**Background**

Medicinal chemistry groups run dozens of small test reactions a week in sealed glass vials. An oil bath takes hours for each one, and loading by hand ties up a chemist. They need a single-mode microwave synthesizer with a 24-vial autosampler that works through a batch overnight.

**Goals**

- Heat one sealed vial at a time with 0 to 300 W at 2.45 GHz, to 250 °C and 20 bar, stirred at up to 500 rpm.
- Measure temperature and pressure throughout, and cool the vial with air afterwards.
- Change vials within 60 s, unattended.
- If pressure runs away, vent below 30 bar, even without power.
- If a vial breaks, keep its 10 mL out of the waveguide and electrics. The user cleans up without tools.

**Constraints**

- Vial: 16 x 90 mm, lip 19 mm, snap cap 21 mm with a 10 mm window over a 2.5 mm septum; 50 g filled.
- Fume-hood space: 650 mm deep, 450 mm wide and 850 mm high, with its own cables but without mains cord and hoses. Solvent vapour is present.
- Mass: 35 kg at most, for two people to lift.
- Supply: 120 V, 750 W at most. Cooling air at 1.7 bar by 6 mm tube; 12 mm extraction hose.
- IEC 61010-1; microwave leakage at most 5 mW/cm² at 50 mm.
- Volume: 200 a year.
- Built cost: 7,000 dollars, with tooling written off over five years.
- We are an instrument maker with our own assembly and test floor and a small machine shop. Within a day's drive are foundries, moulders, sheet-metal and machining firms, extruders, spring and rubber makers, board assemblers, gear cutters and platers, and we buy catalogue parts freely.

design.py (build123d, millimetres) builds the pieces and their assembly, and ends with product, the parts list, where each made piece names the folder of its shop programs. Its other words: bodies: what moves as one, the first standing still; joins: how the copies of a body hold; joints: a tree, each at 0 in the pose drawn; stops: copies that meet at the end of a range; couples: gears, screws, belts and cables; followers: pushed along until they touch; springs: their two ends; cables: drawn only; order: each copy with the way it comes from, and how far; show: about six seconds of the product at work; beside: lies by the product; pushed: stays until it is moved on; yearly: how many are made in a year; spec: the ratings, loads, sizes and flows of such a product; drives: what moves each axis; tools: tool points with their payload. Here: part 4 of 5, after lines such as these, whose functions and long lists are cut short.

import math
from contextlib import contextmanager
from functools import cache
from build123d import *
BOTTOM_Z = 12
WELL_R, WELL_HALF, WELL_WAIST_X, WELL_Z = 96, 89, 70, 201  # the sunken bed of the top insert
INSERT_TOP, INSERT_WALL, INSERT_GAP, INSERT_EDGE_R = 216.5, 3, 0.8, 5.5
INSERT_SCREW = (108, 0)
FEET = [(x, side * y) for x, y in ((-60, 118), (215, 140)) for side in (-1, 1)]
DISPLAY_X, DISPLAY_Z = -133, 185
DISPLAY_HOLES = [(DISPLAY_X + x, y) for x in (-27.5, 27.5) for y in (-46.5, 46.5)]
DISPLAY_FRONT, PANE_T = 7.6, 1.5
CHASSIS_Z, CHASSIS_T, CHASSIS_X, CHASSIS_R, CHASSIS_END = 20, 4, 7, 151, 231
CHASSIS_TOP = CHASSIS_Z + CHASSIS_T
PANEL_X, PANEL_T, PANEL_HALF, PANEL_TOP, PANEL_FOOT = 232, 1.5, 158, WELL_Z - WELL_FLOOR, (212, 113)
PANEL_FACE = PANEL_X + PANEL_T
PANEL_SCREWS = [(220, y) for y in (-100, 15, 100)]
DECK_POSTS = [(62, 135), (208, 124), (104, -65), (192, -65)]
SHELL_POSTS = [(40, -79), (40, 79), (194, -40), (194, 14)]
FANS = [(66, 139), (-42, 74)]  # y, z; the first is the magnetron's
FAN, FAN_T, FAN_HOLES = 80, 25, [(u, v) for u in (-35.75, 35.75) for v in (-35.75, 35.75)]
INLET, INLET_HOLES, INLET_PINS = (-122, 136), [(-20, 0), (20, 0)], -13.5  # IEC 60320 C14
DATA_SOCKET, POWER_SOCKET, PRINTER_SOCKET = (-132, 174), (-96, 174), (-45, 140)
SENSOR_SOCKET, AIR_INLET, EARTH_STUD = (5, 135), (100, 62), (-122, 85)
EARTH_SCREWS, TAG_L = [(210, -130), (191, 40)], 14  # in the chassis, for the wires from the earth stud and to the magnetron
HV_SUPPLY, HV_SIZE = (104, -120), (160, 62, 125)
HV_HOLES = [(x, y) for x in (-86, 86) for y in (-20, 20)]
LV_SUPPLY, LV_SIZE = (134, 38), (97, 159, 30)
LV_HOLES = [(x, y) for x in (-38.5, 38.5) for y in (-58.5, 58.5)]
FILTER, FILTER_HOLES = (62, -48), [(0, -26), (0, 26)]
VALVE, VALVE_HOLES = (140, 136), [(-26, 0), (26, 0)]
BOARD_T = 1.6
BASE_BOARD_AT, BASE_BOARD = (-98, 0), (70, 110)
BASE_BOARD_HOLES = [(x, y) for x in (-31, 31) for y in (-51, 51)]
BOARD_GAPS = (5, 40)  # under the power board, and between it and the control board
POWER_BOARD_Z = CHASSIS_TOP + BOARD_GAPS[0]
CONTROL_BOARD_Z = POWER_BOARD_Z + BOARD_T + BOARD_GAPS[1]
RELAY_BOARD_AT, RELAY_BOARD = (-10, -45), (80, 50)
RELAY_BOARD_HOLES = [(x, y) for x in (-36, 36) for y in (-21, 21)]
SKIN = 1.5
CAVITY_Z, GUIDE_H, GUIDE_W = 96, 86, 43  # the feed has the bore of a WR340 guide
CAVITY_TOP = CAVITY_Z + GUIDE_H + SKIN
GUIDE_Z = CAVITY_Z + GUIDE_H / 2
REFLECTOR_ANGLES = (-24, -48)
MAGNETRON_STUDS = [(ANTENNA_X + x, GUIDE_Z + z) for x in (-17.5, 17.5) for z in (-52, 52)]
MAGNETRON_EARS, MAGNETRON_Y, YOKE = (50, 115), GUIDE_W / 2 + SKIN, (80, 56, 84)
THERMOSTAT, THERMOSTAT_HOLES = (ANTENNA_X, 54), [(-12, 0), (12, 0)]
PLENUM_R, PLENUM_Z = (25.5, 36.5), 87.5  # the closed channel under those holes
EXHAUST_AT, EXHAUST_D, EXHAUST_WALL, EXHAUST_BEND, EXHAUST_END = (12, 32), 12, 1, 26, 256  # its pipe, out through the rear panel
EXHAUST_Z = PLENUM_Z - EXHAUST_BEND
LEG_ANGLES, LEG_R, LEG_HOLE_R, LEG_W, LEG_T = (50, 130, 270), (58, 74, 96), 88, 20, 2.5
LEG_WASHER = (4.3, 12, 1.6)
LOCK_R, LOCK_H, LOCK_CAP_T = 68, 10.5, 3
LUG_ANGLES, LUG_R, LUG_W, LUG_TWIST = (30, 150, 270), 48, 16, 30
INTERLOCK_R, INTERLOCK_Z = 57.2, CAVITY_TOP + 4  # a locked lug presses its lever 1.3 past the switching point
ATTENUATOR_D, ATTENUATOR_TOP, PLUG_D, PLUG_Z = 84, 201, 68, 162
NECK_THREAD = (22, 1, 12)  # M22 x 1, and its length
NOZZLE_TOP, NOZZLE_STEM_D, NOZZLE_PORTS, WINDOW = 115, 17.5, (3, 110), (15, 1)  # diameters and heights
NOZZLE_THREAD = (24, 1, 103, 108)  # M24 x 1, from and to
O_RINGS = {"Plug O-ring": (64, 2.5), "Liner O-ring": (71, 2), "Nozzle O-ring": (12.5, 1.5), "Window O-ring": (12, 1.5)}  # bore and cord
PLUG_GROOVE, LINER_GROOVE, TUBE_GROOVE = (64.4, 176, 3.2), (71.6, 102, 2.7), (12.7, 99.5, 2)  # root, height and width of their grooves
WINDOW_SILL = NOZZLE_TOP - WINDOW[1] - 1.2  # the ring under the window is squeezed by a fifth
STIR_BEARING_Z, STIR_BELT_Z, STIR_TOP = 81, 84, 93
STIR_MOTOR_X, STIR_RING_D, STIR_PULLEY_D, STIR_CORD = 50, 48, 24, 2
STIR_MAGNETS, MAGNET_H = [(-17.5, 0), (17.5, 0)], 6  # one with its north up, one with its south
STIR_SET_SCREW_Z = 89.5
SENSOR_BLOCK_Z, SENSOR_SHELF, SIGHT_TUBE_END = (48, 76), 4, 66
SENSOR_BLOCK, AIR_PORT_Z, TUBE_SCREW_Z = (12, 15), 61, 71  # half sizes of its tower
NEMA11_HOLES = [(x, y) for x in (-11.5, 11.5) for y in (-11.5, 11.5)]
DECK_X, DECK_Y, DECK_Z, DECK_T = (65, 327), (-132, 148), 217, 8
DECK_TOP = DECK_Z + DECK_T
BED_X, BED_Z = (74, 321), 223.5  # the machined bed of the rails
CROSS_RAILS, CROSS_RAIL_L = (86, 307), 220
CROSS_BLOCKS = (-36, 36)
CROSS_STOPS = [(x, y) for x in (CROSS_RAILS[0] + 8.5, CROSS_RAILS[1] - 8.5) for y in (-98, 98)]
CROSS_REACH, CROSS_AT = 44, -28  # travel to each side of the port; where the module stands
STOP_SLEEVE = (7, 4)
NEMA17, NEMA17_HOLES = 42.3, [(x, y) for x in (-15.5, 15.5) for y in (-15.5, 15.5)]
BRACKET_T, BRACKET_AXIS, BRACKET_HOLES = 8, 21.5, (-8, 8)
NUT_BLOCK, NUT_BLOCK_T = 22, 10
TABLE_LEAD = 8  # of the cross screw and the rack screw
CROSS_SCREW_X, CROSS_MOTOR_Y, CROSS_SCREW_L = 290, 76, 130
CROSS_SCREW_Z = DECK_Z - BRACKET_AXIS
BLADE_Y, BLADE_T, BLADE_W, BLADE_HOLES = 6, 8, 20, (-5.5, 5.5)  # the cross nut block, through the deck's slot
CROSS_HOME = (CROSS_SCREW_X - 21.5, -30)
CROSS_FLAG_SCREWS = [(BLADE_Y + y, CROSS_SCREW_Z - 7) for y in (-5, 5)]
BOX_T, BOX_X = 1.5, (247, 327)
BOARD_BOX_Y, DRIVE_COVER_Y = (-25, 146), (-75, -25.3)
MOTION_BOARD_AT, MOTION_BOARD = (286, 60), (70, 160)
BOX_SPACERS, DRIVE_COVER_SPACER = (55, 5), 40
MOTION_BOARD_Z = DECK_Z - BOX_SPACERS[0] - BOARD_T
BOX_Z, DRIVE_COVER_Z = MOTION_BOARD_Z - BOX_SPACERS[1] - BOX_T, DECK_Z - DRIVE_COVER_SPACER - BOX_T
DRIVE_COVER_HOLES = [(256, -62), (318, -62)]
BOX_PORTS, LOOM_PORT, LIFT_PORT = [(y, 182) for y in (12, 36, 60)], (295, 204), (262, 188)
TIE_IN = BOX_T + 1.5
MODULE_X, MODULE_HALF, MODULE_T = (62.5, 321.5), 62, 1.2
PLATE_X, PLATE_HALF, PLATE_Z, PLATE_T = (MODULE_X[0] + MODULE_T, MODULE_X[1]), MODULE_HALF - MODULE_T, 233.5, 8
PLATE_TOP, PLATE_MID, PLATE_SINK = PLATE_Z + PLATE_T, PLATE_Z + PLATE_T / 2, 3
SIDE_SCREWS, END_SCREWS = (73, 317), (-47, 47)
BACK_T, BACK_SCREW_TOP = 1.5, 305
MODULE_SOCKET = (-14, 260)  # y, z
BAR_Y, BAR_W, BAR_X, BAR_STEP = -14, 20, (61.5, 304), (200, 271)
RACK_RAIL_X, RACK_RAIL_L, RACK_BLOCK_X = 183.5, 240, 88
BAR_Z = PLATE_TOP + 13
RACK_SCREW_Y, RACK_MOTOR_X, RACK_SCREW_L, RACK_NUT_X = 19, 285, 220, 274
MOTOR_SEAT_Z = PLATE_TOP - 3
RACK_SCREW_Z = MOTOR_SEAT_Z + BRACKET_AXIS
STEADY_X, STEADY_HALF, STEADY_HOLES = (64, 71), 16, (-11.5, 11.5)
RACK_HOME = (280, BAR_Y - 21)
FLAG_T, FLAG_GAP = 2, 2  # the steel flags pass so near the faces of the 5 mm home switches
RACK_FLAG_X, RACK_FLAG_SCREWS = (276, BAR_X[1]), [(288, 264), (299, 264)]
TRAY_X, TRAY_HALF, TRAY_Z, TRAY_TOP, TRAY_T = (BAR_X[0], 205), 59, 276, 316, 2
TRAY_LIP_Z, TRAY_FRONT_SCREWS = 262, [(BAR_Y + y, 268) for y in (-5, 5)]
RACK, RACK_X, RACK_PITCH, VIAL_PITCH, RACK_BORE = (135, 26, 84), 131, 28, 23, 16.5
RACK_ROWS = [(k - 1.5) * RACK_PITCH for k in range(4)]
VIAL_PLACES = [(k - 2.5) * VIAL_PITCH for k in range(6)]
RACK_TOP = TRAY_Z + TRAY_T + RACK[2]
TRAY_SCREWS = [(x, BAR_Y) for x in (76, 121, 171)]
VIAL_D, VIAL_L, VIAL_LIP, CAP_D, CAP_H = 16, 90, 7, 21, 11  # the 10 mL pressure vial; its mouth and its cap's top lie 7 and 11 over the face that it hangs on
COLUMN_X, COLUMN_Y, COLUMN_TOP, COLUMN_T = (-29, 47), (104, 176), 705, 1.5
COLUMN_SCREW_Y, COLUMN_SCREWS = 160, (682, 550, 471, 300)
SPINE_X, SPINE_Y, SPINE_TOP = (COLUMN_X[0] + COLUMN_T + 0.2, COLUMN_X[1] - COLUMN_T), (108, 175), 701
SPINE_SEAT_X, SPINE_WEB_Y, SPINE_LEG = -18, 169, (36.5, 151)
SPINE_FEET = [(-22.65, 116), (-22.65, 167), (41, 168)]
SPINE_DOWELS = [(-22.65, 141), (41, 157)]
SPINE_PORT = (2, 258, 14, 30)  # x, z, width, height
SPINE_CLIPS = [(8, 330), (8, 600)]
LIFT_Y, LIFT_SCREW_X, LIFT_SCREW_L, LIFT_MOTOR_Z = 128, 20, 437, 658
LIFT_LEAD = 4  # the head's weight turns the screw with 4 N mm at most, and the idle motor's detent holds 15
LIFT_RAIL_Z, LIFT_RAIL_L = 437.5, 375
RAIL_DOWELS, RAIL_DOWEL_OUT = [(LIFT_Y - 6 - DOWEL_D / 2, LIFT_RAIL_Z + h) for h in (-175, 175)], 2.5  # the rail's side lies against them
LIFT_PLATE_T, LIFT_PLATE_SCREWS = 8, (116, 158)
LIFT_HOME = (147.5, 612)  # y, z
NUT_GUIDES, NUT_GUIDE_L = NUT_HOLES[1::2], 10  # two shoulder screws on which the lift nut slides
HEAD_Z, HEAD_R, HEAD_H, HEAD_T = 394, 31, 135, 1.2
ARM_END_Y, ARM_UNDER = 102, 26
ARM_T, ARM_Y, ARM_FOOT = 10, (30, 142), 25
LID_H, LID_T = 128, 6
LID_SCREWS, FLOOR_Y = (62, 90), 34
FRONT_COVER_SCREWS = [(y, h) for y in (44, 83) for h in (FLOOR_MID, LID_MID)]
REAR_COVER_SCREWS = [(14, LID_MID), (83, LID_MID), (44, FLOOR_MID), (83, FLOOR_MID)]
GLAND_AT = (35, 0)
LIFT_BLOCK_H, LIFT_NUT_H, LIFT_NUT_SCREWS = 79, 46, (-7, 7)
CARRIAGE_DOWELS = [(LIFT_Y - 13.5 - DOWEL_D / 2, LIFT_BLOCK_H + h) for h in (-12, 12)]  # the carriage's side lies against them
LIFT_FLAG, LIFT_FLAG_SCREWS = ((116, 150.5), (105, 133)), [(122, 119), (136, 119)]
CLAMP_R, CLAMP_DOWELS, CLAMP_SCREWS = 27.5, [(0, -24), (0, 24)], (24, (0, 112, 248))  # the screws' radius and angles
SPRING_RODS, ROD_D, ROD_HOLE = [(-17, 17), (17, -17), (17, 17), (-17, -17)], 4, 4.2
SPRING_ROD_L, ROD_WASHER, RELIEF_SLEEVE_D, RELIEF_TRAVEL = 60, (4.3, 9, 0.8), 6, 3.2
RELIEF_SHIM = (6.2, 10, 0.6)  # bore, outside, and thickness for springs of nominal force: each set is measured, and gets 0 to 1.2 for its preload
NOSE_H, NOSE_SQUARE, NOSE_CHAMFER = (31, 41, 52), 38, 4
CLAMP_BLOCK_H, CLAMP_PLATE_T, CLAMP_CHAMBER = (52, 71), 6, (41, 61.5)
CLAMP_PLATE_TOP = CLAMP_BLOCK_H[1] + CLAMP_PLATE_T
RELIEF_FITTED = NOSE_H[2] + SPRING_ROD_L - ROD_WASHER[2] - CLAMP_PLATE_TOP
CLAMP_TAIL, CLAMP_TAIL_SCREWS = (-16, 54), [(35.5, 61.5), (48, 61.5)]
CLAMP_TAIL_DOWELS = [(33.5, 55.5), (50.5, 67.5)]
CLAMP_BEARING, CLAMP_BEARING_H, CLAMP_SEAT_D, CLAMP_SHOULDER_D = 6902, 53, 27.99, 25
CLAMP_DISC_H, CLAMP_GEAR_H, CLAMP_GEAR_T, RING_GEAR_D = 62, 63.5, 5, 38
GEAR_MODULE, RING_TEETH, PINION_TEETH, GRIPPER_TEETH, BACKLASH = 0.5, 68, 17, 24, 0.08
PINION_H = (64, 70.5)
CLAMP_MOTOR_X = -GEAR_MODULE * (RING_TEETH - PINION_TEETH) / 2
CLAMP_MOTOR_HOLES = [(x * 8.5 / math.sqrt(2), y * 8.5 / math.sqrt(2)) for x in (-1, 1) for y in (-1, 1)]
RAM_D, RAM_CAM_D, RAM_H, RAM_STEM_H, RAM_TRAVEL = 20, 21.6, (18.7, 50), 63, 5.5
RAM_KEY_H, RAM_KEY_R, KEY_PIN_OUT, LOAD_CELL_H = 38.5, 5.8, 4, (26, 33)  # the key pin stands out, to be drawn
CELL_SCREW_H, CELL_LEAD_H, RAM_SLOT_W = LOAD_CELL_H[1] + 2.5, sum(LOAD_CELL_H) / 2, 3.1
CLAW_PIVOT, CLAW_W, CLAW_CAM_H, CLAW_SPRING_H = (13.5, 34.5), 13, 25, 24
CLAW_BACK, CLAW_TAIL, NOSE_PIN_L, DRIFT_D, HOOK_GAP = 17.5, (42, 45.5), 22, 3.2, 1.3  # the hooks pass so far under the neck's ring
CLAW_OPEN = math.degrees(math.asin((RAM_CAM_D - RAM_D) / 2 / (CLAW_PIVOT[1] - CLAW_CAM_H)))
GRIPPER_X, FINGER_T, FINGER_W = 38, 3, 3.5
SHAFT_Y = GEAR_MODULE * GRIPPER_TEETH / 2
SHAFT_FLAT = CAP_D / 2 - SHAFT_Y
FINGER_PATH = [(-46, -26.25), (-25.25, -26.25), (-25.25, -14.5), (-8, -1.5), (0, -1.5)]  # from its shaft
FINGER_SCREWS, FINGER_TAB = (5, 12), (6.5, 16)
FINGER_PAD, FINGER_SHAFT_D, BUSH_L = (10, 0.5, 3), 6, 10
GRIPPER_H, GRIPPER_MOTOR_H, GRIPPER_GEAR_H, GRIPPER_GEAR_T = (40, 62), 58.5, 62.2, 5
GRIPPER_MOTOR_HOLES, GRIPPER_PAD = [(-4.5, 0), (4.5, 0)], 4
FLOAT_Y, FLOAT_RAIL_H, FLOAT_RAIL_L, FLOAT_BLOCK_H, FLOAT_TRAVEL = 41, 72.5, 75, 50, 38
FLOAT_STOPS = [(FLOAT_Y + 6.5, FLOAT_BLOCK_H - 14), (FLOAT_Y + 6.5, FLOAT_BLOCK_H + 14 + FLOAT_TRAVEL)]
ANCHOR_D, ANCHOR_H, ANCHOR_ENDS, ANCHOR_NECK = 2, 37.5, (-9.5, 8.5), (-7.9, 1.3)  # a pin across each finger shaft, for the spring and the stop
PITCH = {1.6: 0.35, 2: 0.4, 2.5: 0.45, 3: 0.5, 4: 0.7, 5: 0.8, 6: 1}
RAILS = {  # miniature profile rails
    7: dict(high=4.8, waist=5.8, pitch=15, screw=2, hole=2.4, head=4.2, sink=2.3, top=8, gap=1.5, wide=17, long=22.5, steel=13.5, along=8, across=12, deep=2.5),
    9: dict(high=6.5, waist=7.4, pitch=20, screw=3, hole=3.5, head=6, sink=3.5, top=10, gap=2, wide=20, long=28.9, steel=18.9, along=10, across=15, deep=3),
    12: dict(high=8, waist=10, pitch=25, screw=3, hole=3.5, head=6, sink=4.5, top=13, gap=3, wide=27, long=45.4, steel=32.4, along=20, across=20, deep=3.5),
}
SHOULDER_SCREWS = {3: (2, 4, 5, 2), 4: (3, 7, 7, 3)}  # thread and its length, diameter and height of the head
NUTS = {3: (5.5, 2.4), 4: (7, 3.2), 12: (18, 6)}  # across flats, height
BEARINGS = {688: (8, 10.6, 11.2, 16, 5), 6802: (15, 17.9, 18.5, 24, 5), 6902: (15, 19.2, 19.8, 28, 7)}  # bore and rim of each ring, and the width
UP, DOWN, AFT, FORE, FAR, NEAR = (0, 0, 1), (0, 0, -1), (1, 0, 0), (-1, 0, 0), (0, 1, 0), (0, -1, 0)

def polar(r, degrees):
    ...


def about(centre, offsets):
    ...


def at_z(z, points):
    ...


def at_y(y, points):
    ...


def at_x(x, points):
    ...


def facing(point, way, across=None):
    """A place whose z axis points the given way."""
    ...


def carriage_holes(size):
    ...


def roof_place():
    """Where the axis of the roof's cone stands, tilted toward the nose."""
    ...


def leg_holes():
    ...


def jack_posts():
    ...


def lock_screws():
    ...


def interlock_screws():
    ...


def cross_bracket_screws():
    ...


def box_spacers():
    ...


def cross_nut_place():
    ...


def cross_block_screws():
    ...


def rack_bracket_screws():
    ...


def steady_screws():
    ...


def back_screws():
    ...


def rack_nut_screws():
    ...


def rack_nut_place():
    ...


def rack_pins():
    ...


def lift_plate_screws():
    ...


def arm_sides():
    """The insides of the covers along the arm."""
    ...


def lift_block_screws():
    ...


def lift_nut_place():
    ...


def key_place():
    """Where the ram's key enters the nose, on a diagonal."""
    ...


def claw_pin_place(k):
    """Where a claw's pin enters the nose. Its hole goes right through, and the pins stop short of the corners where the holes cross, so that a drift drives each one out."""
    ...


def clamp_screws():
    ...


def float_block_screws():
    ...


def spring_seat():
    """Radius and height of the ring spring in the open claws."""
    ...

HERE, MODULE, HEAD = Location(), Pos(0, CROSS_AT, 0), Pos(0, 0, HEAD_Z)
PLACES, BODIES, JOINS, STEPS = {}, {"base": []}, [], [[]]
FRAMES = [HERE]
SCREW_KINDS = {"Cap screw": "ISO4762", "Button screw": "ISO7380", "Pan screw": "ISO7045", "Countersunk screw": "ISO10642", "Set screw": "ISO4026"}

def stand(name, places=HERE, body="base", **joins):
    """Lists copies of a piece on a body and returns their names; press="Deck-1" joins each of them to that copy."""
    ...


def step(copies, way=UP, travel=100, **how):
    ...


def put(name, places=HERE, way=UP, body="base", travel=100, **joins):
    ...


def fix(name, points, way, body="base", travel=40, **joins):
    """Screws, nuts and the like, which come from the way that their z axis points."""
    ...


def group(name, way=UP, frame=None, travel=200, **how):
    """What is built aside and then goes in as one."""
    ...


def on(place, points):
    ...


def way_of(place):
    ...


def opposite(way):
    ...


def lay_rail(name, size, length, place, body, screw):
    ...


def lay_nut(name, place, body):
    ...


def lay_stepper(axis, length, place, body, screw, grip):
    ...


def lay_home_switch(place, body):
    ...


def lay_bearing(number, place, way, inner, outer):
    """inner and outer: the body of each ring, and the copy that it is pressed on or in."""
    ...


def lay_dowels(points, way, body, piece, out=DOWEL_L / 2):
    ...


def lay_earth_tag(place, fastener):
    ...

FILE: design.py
def lay_cavity():
    floor = put("Cavity floor")[0]
    put("Sight tube", way=DOWN, weld=floor)
    put("Liner seat", weld=floor)
    walls = put("Cavity wall", weld=floor) + put("Ring wall", weld=floor)
    walls += put("Reflector", [Rot(0, 0, angle) for angle in REFLECTOR_ANGLES], weld=floor)
    walls += put("Feed wall", weld=floor)
    with group("cavity top"):
        top = put("Cavity top")[0]
        fix("Clinch nut M4", at_z(CAVITY_TOP - SKIN, lock_screws()), DOWN, press=top)
    with group("launch plate", FAR):
        walls += put("Launch plate", weld=floor)
        put("Stud M4x12", [facing(p, FAR) for p in at_y(GUIDE_W / 2, MAGNETRON_STUDS)], NEAR, press=walls[-1])
    JOINS.extend([wall, top, "weld"] for wall in walls)  # the reflectors are laser-welded through the top
    seams = [(f"Reflector-{k}", wall) for k in (1, 2) for wall in walls[:2]] + [(walls[1], walls[-2]), (walls[1], walls[-1]), (walls[-2], walls[-1])]
    JOINS.extend([*seam, "weld"] for seam in seams)
    plenum = put("Plenum", way=DOWN, weld=floor)[0]
    bend = put("Weld bend", Pos(*EXHAUST_AT, PLENUM_Z), DOWN, weld=plenum)[0]
    put("Exhaust pipe", way=AFT, weld=bend)
    put("Cavity leg", [Rot(0, 0, angle) for angle in LEG_ANGLES], DOWN, weld=floor)
    put("Nozzle O-ring", Pos(0, 0, TUBE_GROOVE[1]))

    put("Contact spring", Pos(0, 0, CAVITY_TOP))
    put("Lock ring")
    for k, angle in enumerate(LUG_ANGLES, 1):
        step(stand("Interlock switch", Rot(0, 0, angle)) + stand("Interlock lever", Rot(0, 0, angle), f"interlock {k}"))
    fix("Pan screw M2x10", at_z(INTERLOCK_Z + 6.4, interlock_screws()), UP)
    cap = put("Lock cap")[0]
    fix("Button screw M4x20", at_z(CAVITY_TOP + LOCK_H + LOCK_CAP_T, lock_screws()), UP)
    put("Port seal", glue=cap)

    with group("magnet ring", DOWN):
        ring = put("Magnet ring", body="magnet ring")[0]
        put("Magnet", [Pos(x, y, STIR_TOP - MAGNET_H) for x, y in STIR_MAGNETS], UP, "magnet ring", glue=ring)
        lay_bearing(6802, Pos(0, 0, STIR_BEARING_Z), DOWN, ("base", "Sight tube-1"), ("magnet ring", ring))
    put("Circlip", Pos(0, 0, STIR_BEARING_Z), DOWN, snap="Sight tube-1")
    with group("sensor block", DOWN):
        put("Sensor block")
        motor = Pos(STIR_MOTOR_X, 0, SENSOR_BLOCK_Z[1] - SENSOR_SHELF) * Rot(0, 0, -90)
        step(stand("Stir motor", motor) + stand("Stir motor shaft", motor, "stir pulley"), DOWN)
        fix("Cap screw M2.5x6", on(motor, at_z(SENSOR_SHELF, NEMA11_HOLES)), UP)
        put("Stir pulley", Pos(STIR_MOTOR_X, 0, 0), UP, "stir pulley")
        fix("Set screw M3x4", [(STIR_MOTOR_X + 6, 0, STIR_SET_SCREW_Z)], AFT, "stir pulley")
        put("Infrared sensor", Pos(0, 0, SENSOR_BLOCK_Z[0]), DOWN)
        fix("Air fitting", [(0, SENSOR_BLOCK[1], AIR_PORT_Z)], FAR)
    fix("Set screw M3x4", [(-11.49, 0, TUBE_SCREW_Z)], FORE)
    STEPS[-1].append({"put": stand("Stir belt", Pos(0, 0, STIR_BELT_Z)), "in_place": "wound"})  # an endless belt, hung on the ring first and then stretched 8% over the pulley

    with group("magnetron", FAR):
        put("Magnetron")
        under = GUIDE_Z - YOKE[2] / 2
        fix("Thermostat", at_z(under, [THERMOSTAT]), DOWN)
        fix("Button screw M3x5", at_z(under - 0.8, about(THERMOSTAT, THERMOSTAT_HOLES)), DOWN)
    fix("Nut M4", at_y(MAGNETRON_Y + 1.5, MAGNETRON_STUDS), FAR)
    lay_earth_tag(facing(at_y(MAGNETRON_Y + 1.5 + NUTS[4][1], MAGNETRON_STUDS)[2], FAR), "Nut M4")


def lay_rear_panel():
    panel = put("Rear panel")[0]
    put("Stud M4x12", facing((PANEL_FACE, *EARTH_STUD), FORE), AFT, press=panel)  # studs, clinch nuts and rack pins are all self-clinching
    fix("Clinch nut M4", at_z(CHASSIS_TOP + PANEL_T, PANEL_SCREWS), UP, press=panel)
    for x, across in ((PANEL_X, NEAR), (PANEL_X - 1.3 - NUTS[4][1], FAR)):  # the inlet's wire lies under a nut of its own
        lay_earth_tag(facing((x, *EARTH_STUD), FORE, across), "Nut M4")
    fix("Fan", at_x(PANEL_X, FANS), FORE)
    duct_screws, fan_screws = [about(fan, FAN_HOLES) for fan in FANS]
    with group("fan duct", FORE):
        duct = put("Fan duct")[0]
        fix("Threaded insert M4", at_x(PANEL_X - FAN_T, duct_screws), AFT, press=duct)
        put("Duct seal", way=FORE, glue=duct)
    fix("Pan screw M4x35", at_x(PANEL_FACE, duct_screws), AFT)
    fix("Pan screw M4x30", at_x(PANEL_FACE, fan_screws), AFT)
    fix("Nut M4", at_x(PANEL_X - FAN_T, fan_screws), FORE)
    fix("Mains inlet", at_x(PANEL_FACE, [INLET]), AFT)
    fix("Countersunk screw M3x8", at_x(PANEL_FACE + 3, about(INLET, INLET_HOLES)), AFT)
    fix("Nut M3", at_x(PANEL_X, about(INLET, INLET_HOLES)), FORE)
    fix("Data socket", at_x(PANEL_FACE, [DATA_SOCKET]), AFT)
    fix("Power socket", at_x(PANEL_FACE, [POWER_SOCKET]), AFT)
    fix("Printer socket", at_x(PANEL_FACE, [PRINTER_SOCKET]), AFT)
    fix("Spacer 5", at_x(PANEL_FACE + 1, jack_posts()), AFT)
    fix("Nut M3", at_x(PANEL_X, jack_posts()), FORE)
    fix("Round socket", at_x(PANEL_FACE, [SENSOR_SOCKET]), AFT)
    fix("Air inlet", at_x(PANEL_FACE, [AIR_INLET]), AFT)
    fix("Thin nut M12", at_x(PANEL_X, [SENSOR_SOCKET, AIR_INLET]), FORE)
    fix("Large grommet", [(PANEL_FACE, EXHAUST_AT[1], EXHAUST_Z)], AFT, snap=panel)  # the pipe has 1.5 of room in it, and moves with the cavity


def lay_chassis():
    put("Chassis")
    put("24 V supply", Pos(*LV_SUPPLY, CHASSIS_TOP))
    fix("Button screw M3x6", at_z(CHASSIS_Z, about(LV_SUPPLY, LV_HOLES)), DOWN)
    for point in at_z(CHASSIS_TOP, EARTH_SCREWS):
        lay_earth_tag(facing(point, UP, NEAR), "Pan screw M4x6")
    for name, place, screws, flange in (("Mains filter", FILTER, FILTER_HOLES, 1), ("Air valve", VALVE, VALVE_HOLES, 2), ("High-voltage supply", HV_SUPPLY, HV_HOLES, 2)):
        put(name, Pos(*place, CHASSIS_TOP))
        fix("Toothed washer", at_z(CHASSIS_TOP + flange, about(place, screws)), UP)
        fix(f"Pan screw M4x{4 + 2 * flange}", at_z(CHASSIS_TOP + flange + 0.5, about(place, screws)), UP)
    corners = about(BASE_BOARD_AT, BASE_BOARD_HOLES)
    for name, z, gap in (("Power board", POWER_BOARD_Z, BOARD_GAPS[0]), ("Control board", CONTROL_BOARD_Z, BOARD_GAPS[1])):
        fix(f"Spacer {gap}", at_z(z - gap, corners), UP)
        put(name, Pos(*BASE_BOARD_AT, z))
    fix("Button screw M3x5", at_z(CONTROL_BOARD_Z + BOARD_T, corners), UP)
    corners = about(RELAY_BOARD_AT, RELAY_BOARD_HOLES)
    fix(f"Spacer {BOARD_GAPS[0]}", at_z(CHASSIS_TOP, corners), UP)
    put("Relay board", Pos(*RELAY_BOARD_AT, POWER_BOARD_Z))
    fix("Button screw M3x5", at_z(POWER_BOARD_Z + BOARD_T, corners), UP)
    with group("cavity"):
        lay_cavity()
    fix("Shell post", at_z(CHASSIS_TOP, SHELL_POSTS), UP)
    fix("Button screw M4x10", at_z(CHASSIS_Z, SHELL_POSTS), DOWN)
    with group("rear panel", AFT):
        lay_rear_panel()
    fix("Pan screw M4x8", at_z(CHASSIS_Z, PANEL_SCREWS), DOWN)
    fix("Deck post", at_z(CHASSIS_TOP, DECK_POSTS), UP)
    fix("Button screw M6x12", at_z(CHASSIS_Z, DECK_POSTS), DOWN)
    fix("Thick washer", at_z(CHASSIS_TOP + LEG_T, leg_holes()), UP)
    fix("Pan screw M4x8", at_z(CHASSIS_TOP + LEG_T + LEG_WASHER[2], leg_holes()), UP)


def lay_base():
    put("Lower shell")
    with group("chassis"):
        lay_chassis()
    put("Foot", [Pos(x, y, BOTTOM_Z) for x, y in FEET], DOWN)
    fix("Cap screw M4x16", at_z(BOTTOM_Z - 3.4, FEET), DOWN)
    with group("upper shell"):
        shell = put("Upper shell")[0]
        fix("Threaded insert M4", at_z(WELL_Z, [INSERT_SCREW]), UP, press=shell)  # knurled, and melted in
        membrane = put("Key membrane", roof_place(), glue=shell)[0]
        put("Keypad", roof_place(), glue=membrane)
        put("Display pane", Pos(DISPLAY_X, 0, DISPLAY_Z + DISPLAY_FRONT), DOWN, glue=shell)
        put("Display", Pos(DISPLAY_X, 0, DISPLAY_Z), DOWN)
        fix("Tapping screw 2.2x6.5", at_z(DISPLAY_Z - BOARD_T, DISPLAY_HOLES), DOWN)
    fix("Button screw M4x12", at_z(WELL_Z, SHELL_POSTS), UP)
    put("Top insert")
    fix("Button screw M4x10", at_z(WELL_Z + INSERT_WALL, [INSERT_SCREW]), UP)
    with group("liner"):
        put("Liner", rests="Cavity floor-1")
        put("Liner O-ring", Pos(0, 0, LINER_GROOVE[1]), DOWN)
    with group("spill cup"):
        cup = put("Spill cup")[0]
        put("Cup nozzle", way=DOWN, press=cup, snap=cup, rests="Cavity floor-1")
        put("Window O-ring", Pos(0, 0, (WINDOW_SILL + NOZZLE_TOP - WINDOW[1]) / 2))
        put("Window", Pos(0, 0, NOZZLE_TOP - WINDOW[1]))
        put("Jet cap")
    with group("attenuator", turn={"at": [0, 0, CAVITY_TOP], "axis": UP, "angle": -LUG_TWIST}):
        put("Attenuator", body="attenuator")
        put("Plug O-ring", Pos(0, 0, PLUG_GROOVE[1]), DOWN, "attenuator")
        with group("neck"):
            neck = put("Neck", body="attenuator")[0]
            put("Neck ring", body="attenuator", weld=neck)

def lay_deck():
    deck = put("Deck")[0]
    for x in CROSS_RAILS:
        lay_rail("Cross rail", 9, CROSS_RAIL_L, facing((x, 0, BED_Z), UP, FAR), "base", "Cap screw M3x8")
        for y, way in zip(CROSS_BLOCKS, (NEAR, FAR)):
            put("Cross carriage", facing((x, CROSS_AT + y, BED_Z), UP, FAR), way, "cross slide")
    fix("Stop sleeve", at_z(BED_Z, CROSS_STOPS), UP)
    fix("Cap screw M3x8", at_z(BED_Z + STOP_SLEEVE[1], CROSS_STOPS), UP)
    lay_home_switch(facing((*CROSS_HOME, DECK_Z), DOWN, NEAR), "base")
    face = (CROSS_SCREW_X, CROSS_MOTOR_Y, CROSS_SCREW_Z)
    put("Motor bracket", facing(face, NEAR, FORE), DOWN)
    fix("Countersunk screw M4x12", at_z(BED_Z, cross_bracket_screws()), UP)
    with group("cross nut", DOWN, MODULE):
        put("Cross nut block", body="cross slide")
        lay_nut("Cross nut", cross_nut_place(), "cross slide")
        put("Cross flag", way=FORE, body="cross slide")
        fix("Button screw M3x6", at_x(CROSS_SCREW_X - NUT_BLOCK / 2 - FLAG_T, CROSS_FLAG_SCREWS), FORE, "cross slide")
    lay_stepper("Cross", CROSS_SCREW_L, facing(face, NEAR, DOWN), "base", "Cap screw M3x12", BRACKET_T)

    fix(f"Spacer {BOX_SPACERS[0]}", at_z(DECK_Z, box_spacers()), DOWN)
    put("Motion board", Pos(*MOTION_BOARD_AT, MOTION_BOARD_Z), DOWN)
    fix(f"Spacer {BOX_SPACERS[1]}", at_z(MOTION_BOARD_Z, box_spacers()), DOWN)
    lift, loom = [facing(p, NEAR) for p in at_y(BOARD_BOX_Y[1] - TIE_IN, [LIFT_PORT, LOOM_PORT])]
    ties = stand("Cable tie", [facing(p, FORE, NEAR) for p in at_x(BOX_X[1] - TIE_IN, BOX_PORTS)] + [lift]) + stand("Loom tie", loom)
    STEPS[-1].append({"put": ties, "in_place": "tied"})  # on the leads, which are plugged in now; behind the grommets they take a pull
    box = put("Board box", way=DOWN)[0]
    fix("Button screw M3x5", at_z(BOX_Z, box_spacers()), DOWN)
    fix("Small grommet", at_x(BOX_X[1], BOX_PORTS), AFT, snap=box)
    fix("Small grommet", at_y(BOARD_BOX_Y[1], [LIFT_PORT]), FAR, snap=box)
    fix("Large grommet", at_y(BOARD_BOX_Y[1], [LOOM_PORT]), FAR, snap=box)
    fix(f"Spacer {DRIVE_COVER_SPACER}", at_z(DECK_Z, DRIVE_COVER_HOLES), DOWN)
    put("Drive cover", way=DOWN)
    fix("Button screw M3x5", at_z(DRIVE_COVER_Z, DRIVE_COVER_HOLES), DOWN)

    lay_bearing(688, Pos(LIFT_SCREW_X, LIFT_Y, DECK_TOP - 5), UP, ("lift screw", "Lift screw-1"), ("base", deck))  # the screw's tip slides in it; the motor takes the thrust
    put("Bumper", facing((0, LIFT_Y, DECK_TOP), DOWN), glue=deck)
    with group("spine"):
        spine = put("Spine")[0]
        lay_dowels(at_z(DECK_TOP, SPINE_DOWELS), DOWN, "base", spine)
        lay_dowels(at_x(SPINE_SEAT_X, RAIL_DOWELS), AFT, "base", spine, RAIL_DOWEL_OUT)
        fix("Column grommet", at_y(SPINE_Y[1], [SPINE_PORT[:2]]), FAR, snap=spine)
        fix("Cable clip", at_y(SPINE_WEB_Y, SPINE_CLIPS), NEAR, glue=spine)
        lay_rail("Lift rail", 12, LIFT_RAIL_L, facing((SPINE_SEAT_X, LIFT_Y, LIFT_RAIL_Z), AFT, UP), "base", "Cap screw M3x8")
        put("Lift carriage", facing((SPINE_SEAT_X, LIFT_Y, HEAD_Z + LIFT_BLOCK_H), AFT, UP), UP, "head", 300)
        lay_home_switch(facing((SPINE_SEAT_X, *LIFT_HOME), AFT, UP), "base")
    fix("Cap screw M5x20", at_z(DECK_Z, SPINE_FEET), DOWN)


def lay_clamp():
    with group("clamp nose"):
        nose = put("Clamp nose", body="nose")[0]
        with group("ram", DOWN):
            put("Ram", Rot(0, 0, 45), body="ram")
            put("Load cell", Pos(0, 0, LOAD_CELL_H[0]), DOWN, "ram")
            put("Set screw M3x4", Rot(0, 0, 45) * facing((5.5, 0, CELL_SCREW_H), AFT), (*polar(1, 45), 0), "ram", 40)
            put("Button", way=DOWN, body="ram")
        put("Key pin", key_place() * Pos(0, 0, KEY_PIN_OUT - NOSE_PIN_L), way_of(key_place()), "nose", press=nose)
        for k in range(4):
            side, pivot = Rot(0, 0, 90 * k), Pos(CLAW_PIVOT[0], 0, CLAW_PIVOT[1])
            put("Claw", side * pivot * Rot(0, -CLAW_OPEN, 0) * pivot.inverse(), (*polar(1, 90 * k), 0), f"claw {k + 1}")
            put("Claw pin", claw_pin_place(k) * Pos(0, 0, -(NOSE_SQUARE + NOSE_PIN_L) / 2), way_of(claw_pin_place(k)), "nose", press=nose)
        STEPS[-1].append({"put": stand("Ring spring", Pos(0, 0, spring_seat()[1]), "nose"), "in_place": "wound"})  # a closed ring, stretched over the claws
    with group("clamp block"):
        body = put("Clamp block", body="head")[0]
        lay_bearing(CLAMP_BEARING, Pos(0, 0, CLAMP_BEARING_H), DOWN, ("clamp nut", "Clamp nut-1"), ("head", body))
        with group("clamp nut"):
            nut = put("Clamp nut", body="clamp nut")[0]
            put("Ring gear", Pos(0, 0, CLAMP_GEAR_H), UP, "clamp nut", press=nut)
        put("Circlip", Pos(0, 0, CLAMP_BEARING_H), DOWN, "clamp nut", snap=nut)
        lay_dowels(at_z(CLAMP_BLOCK_H[1], CLAMP_DOWELS), UP, "head", body)
    with group("clamp motor"):
        put("Clamp plate", body="head")
        motor = facing((CLAMP_MOTOR_X, 0, CLAMP_PLATE_TOP), DOWN)
        step(stand("Clamp motor", motor, "head") + stand("Clamp motor shaft", motor, "clamp pinion"))
        fix("Cap screw M2.5x6", on(motor, at_z(CLAMP_PLATE_T - 2.7, CLAMP_MOTOR_HOLES)), DOWN, "head")
        put("Pinion", Pos(CLAMP_MOTOR_X, 0, PINION_H[0]) * Rot(0, 0, 180), DOWN, "clamp pinion", glue="Clamp motor shaft-1")
    fix("Cap screw M3x12", at_z(CLAMP_PLATE_TOP, clamp_screws()), UP, "head")
    fix("Relief sleeve", at_z(CLAMP_PLATE_TOP, SPRING_RODS), UP, "head", rests="Clamp plate-1")
    fix("Relief shim", at_z(CLAMP_PLATE_TOP, SPRING_RODS), UP, "head", rests="Clamp plate-1")  # its spring presses it down
    fix("Relief spring", at_z(CLAMP_PLATE_TOP + RELIEF_SHIM[2], SPRING_RODS), UP, "head")
    fix("Washer M4", at_z(CLAMP_PLATE_TOP + RELIEF_FITTED, SPRING_RODS), UP, "nose")
    fix("Spring rod", at_z(NOSE_H[2], SPRING_RODS), UP, "nose", 80)


def lay_gripper():
    body = put("Gripper block", body="gripper")[0]
    for deep in (2 * BUSH_L, BUSH_L):
        put("Bush", [Pos(GRIPPER_X, y, GRIPPER_H[1] - deep) for y in (-SHAFT_Y, SHAFT_Y)], UP, "gripper", press=body)
    quarter = Rot(0, 0, 90 / GRIPPER_TEETH)
    motor = Pos(GRIPPER_X, 3 * SHAFT_Y, GRIPPER_MOTOR_H) * Rot(0, 0, 180)
    step(stand("Gripper motor", motor, "gripper") + stand("Gripper motor shaft", motor, "gripper drive"), DOWN)
    fix("Cap screw M1.6x3", on(motor, at_z(GRIPPER_H[1] - GRIPPER_MOTOR_H - 1.8, GRIPPER_MOTOR_HOLES)), UP, "gripper")
    put("Gripper gear", motor * Pos(0, 0, GRIPPER_GEAR_H - GRIPPER_MOTOR_H) * quarter, UP, "gripper drive", glue="Gripper motor shaft-1")
    for name, side, way in (("far finger", 1, FAR), ("near finger", -1, NEAR)):
        place = Pos(GRIPPER_X, side * SHAFT_Y, 0) * Rot(0, 0, 90 - 90 * side)
        with group(name, DOWN):
            shaft = put("Finger shaft", place, body=name)[0]
            put("Anchor pin", facing((GRIPPER_X, side * SHAFT_Y, ANCHOR_H), AFT), FORE, name, 30, press=shaft)
            finger = put("Finger", Pos(GRIPPER_X, side * (CAP_D + FINGER_T) / 2, 0), way, name)[0]
            put("Finger pad", Pos(0, side * (CAP_D - FINGER_PAD[1]) / 2, FINGER_PATH[0][1]), opposite(way), name, 10, glue=finger)
            fix("Pan screw M2.5x8", on(place, [(0, SHAFT_FLAT + FINGER_T, h) for h in FINGER_SCREWS]), way, name)
        put("Gripper gear", place * Pos(0, 0, GRIPPER_GEAR_H) * quarter, UP, name, glue=shaft)
    STEPS[-1].append({"put": stand("Gripper spring", Pos(GRIPPER_X + ANCHOR_NECK[0], 0, ANCHOR_H), "gripper"), "in_place": "opened"})  # its loops are hooked over the pins' necks


def lay_head():
    side = ARM_T / 2
    arm = put("Arm", body="head")[0]
    lay_dowels(at_x(-side, CLAMP_TAIL_DOWELS + CARRIAGE_DOWELS), FORE, "head", arm)
    put("Lift flag", way=FORE, body="head")
    fix("Button screw M3x8", at_x(-side - FLAG_T, LIFT_FLAG_SCREWS), FORE, "head")
    put("Lift nut block", way=AFT, body="head")
    fix("Countersunk screw M4x16", [(-side, LIFT_Y + y, LIFT_NUT_H) for y in LIFT_NUT_SCREWS], FORE, "head")
    put("Lift nut", lift_nut_place(), DOWN, "lift nut")
    fix("Nut guide", on(lift_nut_place(), at_z(0, NUT_GUIDES)), DOWN, "head")
    lay_rail("Float rail", 7, FLOAT_RAIL_L, facing((side, FLOAT_Y, FLOAT_RAIL_H), AFT, UP), "head", "Cap screw M2x6")
    put("Float carriage", facing((side, FLOAT_Y, FLOAT_BLOCK_H), AFT, UP), DOWN, "gripper")
    fix("Cap screw M3x8", at_x(side, FLOAT_STOPS), AFT, "head")
    with group("clamp", FORE):
        lay_clamp()
    fix("Cap screw M4x16", at_x(CLAMP_TAIL[0] + 4.2, CLAMP_TAIL_SCREWS), FORE, "head")
    with group("gripper", AFT):
        lay_gripper()
    fix("Cap screw M2x6", at_x(side + RAILS[7]["top"] + GRIPPER_PAD, float_block_screws()), AFT, "gripper")  # tightened with the fingers shut on a gauge pin in the claws
    for name, h, way in (("Arm floor", ARM_UNDER, DOWN), ("Head lid", LID_H + LID_T, UP)):
        put(name, way=way, body="head")
        fix("Countersunk screw M4x12", [(0, y, h) for y in LID_SCREWS], way, "head")
    fix("Gland", at_z(LID_H + LID_T, [GLAND_AT]), UP, "head")
    for name, screws, x, way in zip(("Front cover", "Rear cover"), (FRONT_COVER_SCREWS, REAR_COVER_SCREWS), arm_sides(), (FORE, AFT)):
        put(name, way=way, body="head")
        fix("Button screw M3x6", at_x(x + way[0] * HEAD_T, screws), way, "head")


def lay_column():
    with group("head", AFT, HEAD):
        lay_head()
    fix("Cap screw M3x8", on(HEAD, at_x(0, lift_block_screws())), AFT, "head")
    with group("lift motor", travel=500):
        plate = put("Lift motor plate")[0]
        put("Bumper", Pos(-2, LIFT_Y, LIFT_MOTOR_Z - LIFT_PLATE_T), DOWN, glue=plate)
        lay_stepper("Lift", LIFT_SCREW_L, facing((LIFT_SCREW_X, LIFT_Y, LIFT_MOTOR_Z), DOWN), "base", "Cap screw M3x8", LIFT_PLATE_T - 3.5)
    fix("Countersunk screw M4x16", at_x(SPINE_X[0], lift_plate_screws()), FORE)
    put("Column cover", travel=500)
    fix("Pan screw M4x8", [(COLUMN_X[1], COLUMN_SCREW_Y, z) for z in COLUMN_SCREWS], AFT)


def lay_module():
    body, face = "cross slide", (RACK_MOTOR_X, RACK_SCREW_Y, RACK_SCREW_Z)
    with group("cross plate"):
        put("Cross plate", body=body)
        lay_home_switch(Pos(*RACK_HOME, PLATE_TOP), body)
        with group("motor bracket"):
            bracket = put("Motor bracket", facing(face, FORE, NEAR), body=body)[0]
            put("Small bumper", facing((RACK_MOTOR_X - BRACKET_T, RACK_SCREW_Y - 16, RACK_SCREW_Z), AFT), FORE, body, glue=bracket)
        fix("Countersunk screw M4x12", at_z(PLATE_Z, rack_bracket_screws()), DOWN, body)
        with group("screw steady"):
            steady = put("Screw steady", body=body)[0]
            lay_bearing(688, facing((STEADY_X[1], *face[1:]), FORE), AFT, ("rack screw", "Rack screw-1"), (body, steady))  # the screw's tip slides in it
            put("Small bumper", facing((STEADY_X[1], RACK_SCREW_Y - 12.5, RACK_SCREW_Z), FORE), AFT, body, glue=steady)
        fix("Cap screw M3x10", at_z(PLATE_Z + PLATE_SINK, steady_screws()), DOWN, body)
        with group("slide bar"):
            put("Slide bar", body="tray")
            lay_rail("Rack rail", 12, RACK_RAIL_L, facing((RACK_RAIL_X, BAR_Y, BAR_Z), DOWN), "tray", "Cap screw M3x8")
            put("Rack carriage", facing((RACK_BLOCK_X, BAR_Y, BAR_Z), DOWN), FORE, body)
        fix("Cap screw M3x8", at_z(PLATE_Z + PLATE_SINK, about((RACK_BLOCK_X, BAR_Y), carriage_holes(12))), DOWN, body)
    fix("Button screw M3x5", at_z(PLATE_TOP - 5.5, cross_block_screws()), UP, body)
    put("Rack flag", way=NEAR, body="tray")
    fix("Button screw M3x8", at_y(BAR_Y - BAR_W / 2 - FLAG_T, RACK_FLAG_SCREWS), NEAR, "tray")
    fix("Countersunk screw M4x12", [(CROSS_SCREW_X, BLADE_Y + y, MOTOR_SEAT_Z) for y in BLADE_HOLES], UP, body)
    with group("rack nut", path=[[-20, 0, 0], [0, 0, 60]]):
        put("Rack nut block", body="tray")
        lay_nut("Rack nut", rack_nut_place(), "tray")
    fix("Cap screw M3x25", at_y(BAR_Y - BAR_W / 2, rack_nut_screws()), NEAR, "tray")
    lay_stepper("Rack", RACK_SCREW_L, facing(face, FORE), body, "Cap screw M3x12", BRACKET_T)
    with group("module cover"):
        cover = put("Module cover", body=body)[0]
        fix("Clinch nut M3", [(MODULE_X[1] - MODULE_T, y, BACK_SCREW_TOP) for y in END_SCREWS], FORE, body, press=cover)
    for side, way in ((-1, NEAR), (1, FAR)):
        fix("Pan screw M4x8", [(x, side * MODULE_HALF, PLATE_MID) for x in SIDE_SCREWS], way, body)
    fix("Pan screw M3x6", [(MODULE_X[0], y, PLATE_MID) for y in END_SCREWS], FORE, body)
    with group("back plate", AFT):
        put("Back plate", body=body)
        fix("Round socket", at_x(MODULE_X[1] + BACK_T, [MODULE_SOCKET]), AFT, body)
        fix("Thin nut M12", at_x(MODULE_X[1], [MODULE_SOCKET]), FORE, body)
    fix("Pan screw M3x6", at_x(MODULE_X[1] + BACK_T, back_screws()), AFT, body)
    fix("Round plug", at_x(MODULE_X[1] + BACK_T, [MODULE_SOCKET]), AFT, body, press="Round socket-2")  # it latches
    with group("tray"):
        tray = put("Tray", body="tray")[0]
        put("Rack pin", [Pos(x, y, TRAY_Z) for x, y in rack_pins()], UP, "tray", press=tray)
    fix("Countersunk screw M3x8", at_z(TRAY_Z + TRAY_T, TRAY_SCREWS), UP, "tray")
    put("Tray front", way=FORE, body="tray")
    fix("Button screw M3x8", at_x(TRAY_X[0] - TRAY_T, TRAY_FRONT_SCREWS), FORE, "tray")
    for y in RACK_ROWS:
        rack = put("Rack", Pos(RACK_X, y, TRAY_Z + TRAY_T), UP, "tray", rests=tray)[0]
        for x in VIAL_PLACES:
            place = Pos(RACK_X + x, y, RACK_TOP)
            body, rest = ("vial", {}) if (x, y) == PICKED else ("tray", {"rests": rack})
            vial = stand("Vial", place, body, **rest)  # filled and capped by hand beforehand
            step(vial + stand("Stir bar", place, body, rests=vial[0]) + stand("Septum", place, body) + stand("Vial cap", place, body))


PICKED = (VIAL_PLACES[2], RACK_ROWS[0])
CLIP_AT, CLIP_WAY, CLIP_TAB = (86, 110, 448), (23, -40, 43), (1, 3, 2)
WALL_PLUG_AT = (-420, 210, 0)

lay_base()
with group("sampler"):
    lay_deck()
    lay_column()
fix("Countersunk screw M6x16", [(x, y, BED_Z if x > BED_X[0] else DECK_TOP) for x, y in DECK_POSTS], UP)  # their cones bring the sampler back to the same place after service
FRAMES.append(MODULE)
lay_module()
FRAMES.pop()
for kind, socket in (("Data", DATA_SOCKET), ("Power", POWER_SOCKET)):
    fix(f"{kind} plug", at_x(PANEL_FACE, [socket]), AFT, press=f"{kind} socket-1")  # its thumb screws hold it to the jack posts
fix("Mains plug", at_x(PANEL_FACE, [INLET]), AFT, press="Mains inlet-1")  # its sprung contacts hold it
put("Loom clip", Plane(CLIP_AT, Vector(CLIP_WAY).cross(Vector(CLIP_TAB).cross(Vector(CLIP_WAY))), CLIP_WAY).location, AFT)
put("Wall plug", Pos(*WALL_PLUG_AT))


def every(name, piece):
    return [place * piece for place in PLACES[name]]


# ---------------------------------------------------------------- parts list

BASE_GREY, SAMPLER_GREY, AMBER = "#c6c7c6 plastic", "#b8b9bb paint", "#b9822a plastic"
ALUMINIUM, SHEET_ALUMINIUM, STAINLESS, STEEL, GALVANISED = "aluminium 6061-T6", "aluminium 5052-H32", "stainless steel 304", "steel DC01", "galvanised steel DX51D"
LEVER_SWITCH = "sealed snap switch IP67 20 x 10 x 6.4 with simulated roller lever, 24 V 3 A"
VIAL_SET = "10 mL pressure vial 16 x 90 with snap cap, PTFE-faced septum and stir bar"


def thread(male, d, start, end, pitch=None):
    return {"male": male, "d": d, "pitch": pitch or PITCH[d], "from": list(start), "to": list(end)}


def sockets(points, z, d, depth):
    """Tapped holes that go down from z."""
    return [thread(False, d, (x, y, z), (x, y, z - depth)) for x, y in points]


def made(material, finish, *names, **more):
    return {name: {"folder": name.lower().replace(" ", "_"), "material": material, "finish": finish, **more} for name in names}


def bought(name, material, finish, grams, *threads, **more):
    return {"bought": name, "material": material, "finish": finish, "grams": grams, **({"threads": list(threads)} if threads else {}), **more}


def rail_set(name, size, length, grams, finish="ground steel"):
    kind, block_grams = {7: ("7, standard", 10), 9: ("9, standard", 16), 12: ("12, long", 54)}[size]
    unit, r = f"profile rail and carriage miniature {kind}, {length} long", RAILS[size]
    return {f"{name} rail": bought(unit, "bearing steel", finish, grams),
            f"{name} carriage": bought(unit, "bearing steel", "ground steel", block_grams, *sockets(carriage_holes(size), r["top"], r["screw"], r["deep"]))}


def stepper_set(name, long, lead, length):
    unit = f"lead screw stepper motor 17 x {long}, Tr8 x {lead}, {length} long"
    return {f"{name} motor": bought(unit, "laminated steel", "black paint", round(6.5 * long), *sockets(NEMA17_HOLES, 0, 3, 4.5)),
            f"{name} screw": bought(unit, STAINLESS, "rolled steel", round(length / 3), thread(True, 8, (0, 0, 3), (0, 0, length), 2)),
            f"{name} nut": bought(unit, "brass", "brass", 14, thread(False, 8, (0, 0, 5), (0, 0, -10), 2))}


def motor_set(name, unit, grams, shaft_grams, *threads):
    return {name: bought(unit, "steel", "zinc steel", grams, *threads), f"{name} shaft": bought(unit, "steel", "ground steel", shaft_grams)}


def shoulder_screw(d, length):
    m, long, _, _ = SHOULDER_SCREWS[d]
    return bought(f"shoulder screw {d} x {length}, M{m}, 12.9", "steel", "blackened steel", round(0.0062 * d * d * (length + 11), 1), thread(True, m, (0, 0, 0), (0, 0, -long)))


def nozzle_thread(male, start, end):
    return [thread(male, NOZZLE_THREAD[0], (0, 0, start), (0, 0, end), NOZZLE_THREAD[1])]


def spacer(length):
    return bought(f"hexagon standoff M3 x {length}, male-female", "brass", "nickel", round(0.2 * length + 0.4, 1),
                  thread(True, 3, (0, 0, 0), (0, 0, -5)), *sockets([(0, 0)], length, 3, min(length - 0.8, 7)))


PIECES = {
    **made("PC-ABS V0", BASE_GREY, "Lower shell", "Upper shell", "Top insert"),
    **made("PET", "#4d62b4 plastic", "Keypad"),
    **made("acrylic", "clear", "Display pane"),
    **made(GALVANISED, "zinc steel", "Chassis", "Rear panel", "Lift flag", "Rack flag", "Cross flag"),
    **made("FR4", "green plastic", "Power board", "Relay board", "Control board", "Motion board"),
    **made("PA12", "dark grey plastic", "Fan duct"),
    **made("foam", "dark grey rubber", "Port seal", "Duct seal"),
    **made("spring steel", "blackened steel", "Relief spring"),
    **made(STAINLESS, "stainless steel", "Cavity wall", "Ring wall", "Cavity floor", "Cavity top", "Feed wall", "Launch plate", "Reflector", "Cavity leg", "Sight tube", "Liner seat", "Plenum", "Exhaust pipe", "Neck ring"),
    **made("stainless steel 420", "stainless steel", "Finger", "Claw"),
    **made("stainless steel 303", "stainless steel", "Finger shaft"),
    **made(STAINLESS, "stainless steel", "Neck", threads=[thread(True, NECK_THREAD[0], (0, 0, ATTENUATOR_TOP), (0, 0, ATTENUATOR_TOP - NECK_THREAD[2]), NECK_THREAD[1])]),
    **made("stainless steel 303", "stainless steel", "Ram", threads=[thread(True, 6, (0, 0, RAM_STEM_H), (0, 0, RAM_H[1] + 2))]),
    **made("phosphor bronze", "bronze", "Clamp nut", threads=[thread(False, 6, (0, 0, CLAMP_GEAR_H), (0, 0, RAM_H[1]))]),
    **made(ALUMINIUM, "#8d9092 anodised aluminium", "Attenuator", threads=[thread(False, NECK_THREAD[0], (0, 0, ATTENUATOR_TOP), (0, 0, ATTENUATOR_TOP - NECK_THREAD[2] - 1), NECK_THREAD[1])]),
    **made("PTFE", "white plastic", "Liner", "Spill cup"),
    **made("PTFE", "white plastic", "Cup nozzle", threads=nozzle_thread(True, NOZZLE_THREAD[3], NOZZLE_THREAD[2])),
    **made("PTFE", "white plastic", "Jet cap", threads=nozzle_thread(False, NOZZLE_THREAD[2] + 0.5, NOZZLE_THREAD[3] + 2)),
    **made("PPSU", AMBER, "Button"),
    **made("brass C360", "brass", "Ring gear", "Pinion", "Gripper gear"),
    **made("HDPE", "#f1f1ea plastic", "Rack"),
    **made(ALUMINIUM, "aluminium", "Deck post", "Shell post", "Lock ring", "Lock cap", "Magnet ring", "Stir pulley", "Sensor block", "Motor bracket", "Cross nut block", "Cross plate", "Slide bar",
           "Rack nut block", "Screw steady", "Lift motor plate", "Arm", "Lift nut block", "Clamp nose", "Clamp block", "Clamp plate", "Gripper block"),
    **made(ALUMINIUM, "#c2c3c5 anodised aluminium", "Deck", "Head lid", "Arm floor"),
    **made("aluminium 6063-T6", "#4a4b4d anodised aluminium", "Spine"),
    **made(STEEL, SAMPLER_GREY, "Board box", "Drive cover", "Module cover", "Back plate", "Column cover"),
    **made(SHEET_ALUMINIUM, SAMPLER_GREY, "Tray", "Tray front", "Front cover", "Rear cover"),
    **{name: {"bought": f"{SCREW_KINDS[kind]} {size}", "finish": "stainless steel"} for name in PLACES for kind, _, size in [name.rpartition(" ")] if kind in SCREW_KINDS},
    **{name: {"bought": size} for name, size in {
        "Tapping screw 2.2x6.5": "TAPPING 2.2x6.5", "Nut M3": "ISO4032 M3", "Nut M4": "ISO4032 M4", "Thin nut M12": "ISO4035 M12x1", "Clinch nut M3": "CLINCH M3",
        "Threaded insert M4": "INSERT M4x8", "Claw pin": "ISO2338 3x22", "Dowel": "ISO2338 3x8", "Washer M4": "ISO7089 M4",
        "Magnet": "MAGNET 10x6", "Bumper": "FOOT 10x3", "Small bumper": "FOOT 6x3"}.items()},
    **{name: {"bought": size, "material": "hardened stainless steel A286", "finish": "stainless steel"}  # the unplated kind for stainless sheet: they are pressed into the cavity and passivated with it
       for name, size in {"Clinch nut M4": "CLINCH M4", "Stud M4x12": "STUD M4x12"}.items()},
    **{name: {"bought": f"ORING {bore}x{cord}", "material": "rubber FKM" if cord >= 2 else "silicone", "finish": "black rubber" if cord >= 2 else "white rubber"} for name, (bore, cord) in O_RINGS.items()},  # the small ones lie in the field
    "Spring rod": shoulder_screw(ROD_D, SPRING_ROD_L), "Nut guide": shoulder_screw(3, NUT_GUIDE_L),
    "Weld bend": bought("weld bend 90 deg DIN 11852, 12 x 1, R 26", STAINLESS, "stainless steel", 11),
    **{f"Bearing {number} {ring}": {"bought": f"BEARING {number}"} for number in BEARINGS for ring in ("inner", "outer")},
    **{f"Spacer {length}": spacer(length) for length in sorted({*BOARD_GAPS, *BOX_SPACERS, DRIVE_COVER_SPACER})},
    **rail_set("Cross", 9, CROSS_RAIL_L, 84, "#4a3a32 blackened steel"), **rail_set("Rack", 12, RACK_RAIL_L, 156), **rail_set("Lift", 12, LIFT_RAIL_L, 244), **rail_set("Float", 7, FLOAT_RAIL_L, 16),
    **stepper_set("Cross", 34, TABLE_LEAD, CROSS_SCREW_L), **stepper_set("Rack", 34, TABLE_LEAD, RACK_SCREW_L), **stepper_set("Lift", 40, LIFT_LEAD, LIFT_SCREW_L),
    **motor_set("Stir motor", "stepper motor NEMA 11 x 32, 0.06 N m, 24 V 0.67 A", 106, 4, *sockets(NEMA11_HOLES, 0, 2.5, 2.5)),
    **motor_set("Clamp motor", "22 mm brushless planetary gear motor with a 4 mm D shaft and encoder, 24 V 260 rpm 0.11 N m", 78, 1.6, *sockets(CLAMP_MOTOR_HOLES, 0, 2.5, 4)),

    **motor_set("Gripper motor", "micro metal gear motor N20 with encoder, 12 V, 380:1, 85 rpm 0.1 N m", 11, 0.7, *sockets(GRIPPER_MOTOR_HOLES, 0, 1.6, 1.8)),
    "Magnetron": bought("magnetron 2455 MHz 600 W, air cooled, with mesh gasket", "steel", "zinc steel", 900,
                        *[thread(False, 3, (x, y, GUIDE_Z - YOKE[2] / 2), (x, y, GUIDE_Z - YOKE[2] / 2 + 5)) for x, y in about(THERMOSTAT, THERMOSTAT_HOLES)]),
    "High-voltage supply": bought("magnetron power supply 120 V 750 W to 4 kV, regulated, with filament winding", "laminated steel", "dark grey paint", 6800),
    "24 V supply": bought("enclosed power supply 24 V 150 W", "aluminium", "aluminium", 480, *sockets(LV_HOLES, 3, 3, 3)),
    "Mains filter": bought("mains filter 250 V 10 A", "steel", "zinc steel", 110),
    "Mains inlet": bought("IEC C14 inlet with switch and 10 A fuse, screw flange", "PA66", "black plastic", 32),
    "Mains plug": bought("mains cord 10 A, C13 end", "PVC", "black plastic", 30),
    "Wall plug": bought("mains cord 10 A, NEMA 5-15P end", "PVC", "black plastic", 35),
    "Earth tag": bought("ring terminal M4, bare", "copper", "tin", 0.5),
    "Toothed washer": bought("external tooth lock washer DIN 6797 A 4.3", "spring steel", "zinc steel", 0.1),
    "Key membrane": bought("sealed membrane switch with 24 embossed dome keys of 3 N and a 14-way flat tail at 1 mm pitch, 5 V", "PET", "#4d62b4 plastic", 16),
    "Thermostat": bought("bimetal thermostat 120 C, opens, 24 V 3 A", "phenolic", "black plastic", 6),
    "Interlock switch": bought(LEVER_SWITCH, "PBT", "black plastic", 2),
    "Interlock lever": bought(LEVER_SWITCH, STAINLESS, "stainless steel", 0.2),
    "Fan": bought("fan 80 x 25, 24 V 6 W, 2 m3/min, 170 Pa", "PBT", "black plastic", 110),
    "Air valve": bought("2/2 solenoid valve 24 V 3 W, 0 to 8 bar, for 6 mm tube", "brass", "black plastic", 140),
    "Air inlet": bought("bulkhead push-in fitting M12 x 1 for 6 mm tube", "brass", "nickel", 18, thread(True, 12, (0, 0, 0), (0, 0, -16), 1)),
    "Air fitting": bought("push-in fitting M5 for 6 mm tube", "brass", "nickel", 6, thread(True, 5, (0, 0, 0), (0, 0, -4))),
    "Infrared sensor": bought("infrared thermometer head M12 x 1, 0 to 300 C, 5 V", STAINLESS, "stainless steel", 25, thread(True, 12, (0, 0, 8), (0, 0, 0), 1)),
    "Load cell": bought("miniature load cell 13 x 7, 500 N, 5 V, M3 studs", STAINLESS, "stainless steel", 8, thread(True, 3, (0, 0, 0), (0, 0, -3.5))),  # the upper stud is threaded too, but only serves the set screw as a pin
    "Home switch": bought("inductive proximity switch 28 x 10 x 9, 24 V, 5 mm range", "PBT", "black plastic", 8),
    "Display": bought("LCD module 20 x 4, 5 V", "FR4", "#39404e plastic", 70),
    "Data socket": bought("D-sub panel socket, 9 pins", "steel", "zinc steel", 7),
    "Printer socket": bought("D-sub panel socket, 25 pins", "steel", "zinc steel", 14),
    "Data plug": bought("D-sub plug, 9 pins, in a hood with thumb screws", "ABS", "#b4b2a2 plastic", 24),
    "Power socket": bought("D-sub power panel socket 3W3, 3 contacts of 10 A", "steel", "zinc steel", 12),
    "Power plug": bought("D-sub power plug 3W3, in a hood with thumb screws", "ABS", "#b4b2a2 plastic", 32),
    "Round socket": bought("round panel socket M12 x 1, 8 pins", "brass", "nickel", 8, thread(True, 12, (0, 0, 0), (0, 0, -10), 1)),
    "Round plug": bought("round moulded plug, 8 pins", "PVC", "#bdb8a4 plastic", 9),
    "Gland": bought("cable gland M16 x 1.5, polyamide", "PA6", "black plastic", 8, thread(True, 16, (0, 0, 0), (0, 0, -8), 1.5)),
    "Loom clip": bought("P-clip 14 mm, band 12 wide", "PA66", "black plastic", 2),
    "Cable tie": bought("cable tie 2.5 x 100", "PA66", "black plastic", 0.2),
    "Loom tie": bought("cable tie 2.5 x 150", "PA66", "black plastic", 0.3),
    "Cable clip": bought("self-adhesive cable clip 13 x 13 for 5 mm cable", "PA66", "black plastic", 0.5),
    "Finger pad": bought("self-adhesive rubber grip pad 10 x 3 x 0.5", "rubber", "#9a9a96 rubber", 0.02),
    "Small grommet": bought("cable grommet 8 x 5 for 1.5 mm sheet", "rubber", "black rubber", 0.4),
    "Large grommet": bought("cable grommet 20 x 15 for 1.5 mm sheet", "rubber", "black rubber", 1.5),
    "Column grommet": bought("oval cable grommet 30 x 14 for a 6 mm wall", "rubber", "black rubber", 3),
    "Foot": bought("rubber foot 20 x 12 with steel washer", "rubber", "black rubber", 5),
    "Stop sleeve": bought("spacer sleeve 7 x 3.2 x 4", STAINLESS, "stainless steel", 1),
    "Bush": bought("sintered bronze bush 6 x 9 x 10", "sintered bronze", "bronze", 2.4),
    "Relief sleeve": bought("spacer sleeve 6 x 4.2 x 31", STAINLESS, "stainless steel", 3.5),
    "Relief shim": bought("shim rings 6.2 x 10, in steps of 0.1, 0.6 in all", STAINLESS, "stainless steel", 0.2),
    "Key pin": bought("hardened dowel pin 3 m6 x 22, steel, ISO 8734", "bearing steel", "ground steel", 1.2),
    "Circlip": bought("external circlip DIN 471 15 x 1", "spring steel", "blackened steel", 0.7, flexible=True),
    "Contact spring": bought("canted coil spring gasket 83 x 2.2, for shielding", "phosphor bronze", "tin", 2, flexible=True),
    "Stir belt": bought("round belt 2 x 200, polyurethane", "TPU", "green rubber", 1),
    "Ring spring": bought("garter spring 2 x 100, stainless", STAINLESS, "stainless steel", 1),
    "Gripper spring": bought("extension spring 0.3 x 3 x 11 with loops, stainless", STAINLESS, "stainless steel", 0.1, flexible=True),
    "Anchor pin": bought("grooved pin with neck DIN 1469 2 x 18", STAINLESS, "stainless steel", 0.4),
    "Rack pin": bought("press-in pilot pin 4.2 x 10, pointed, with collar and knurled shank", STAINLESS, "stainless steel", 1),
    "Thick washer": bought("thick washer DIN 7349 M4, 4.3 x 12 x 1.6", "steel", "zinc steel", 1.2),
    "Window": bought("infrared window 15 x 1, zinc sulphide, 8 to 14 um", "glass", "clear", 0.7),
    "Vial": bought(VIAL_SET, "glass", "clear", 16),
    "Stir bar": bought(VIAL_SET, "PTFE", "white plastic", 0.3),
    "Septum": bought(VIAL_SET, "silicone", "white rubber", 0.8),
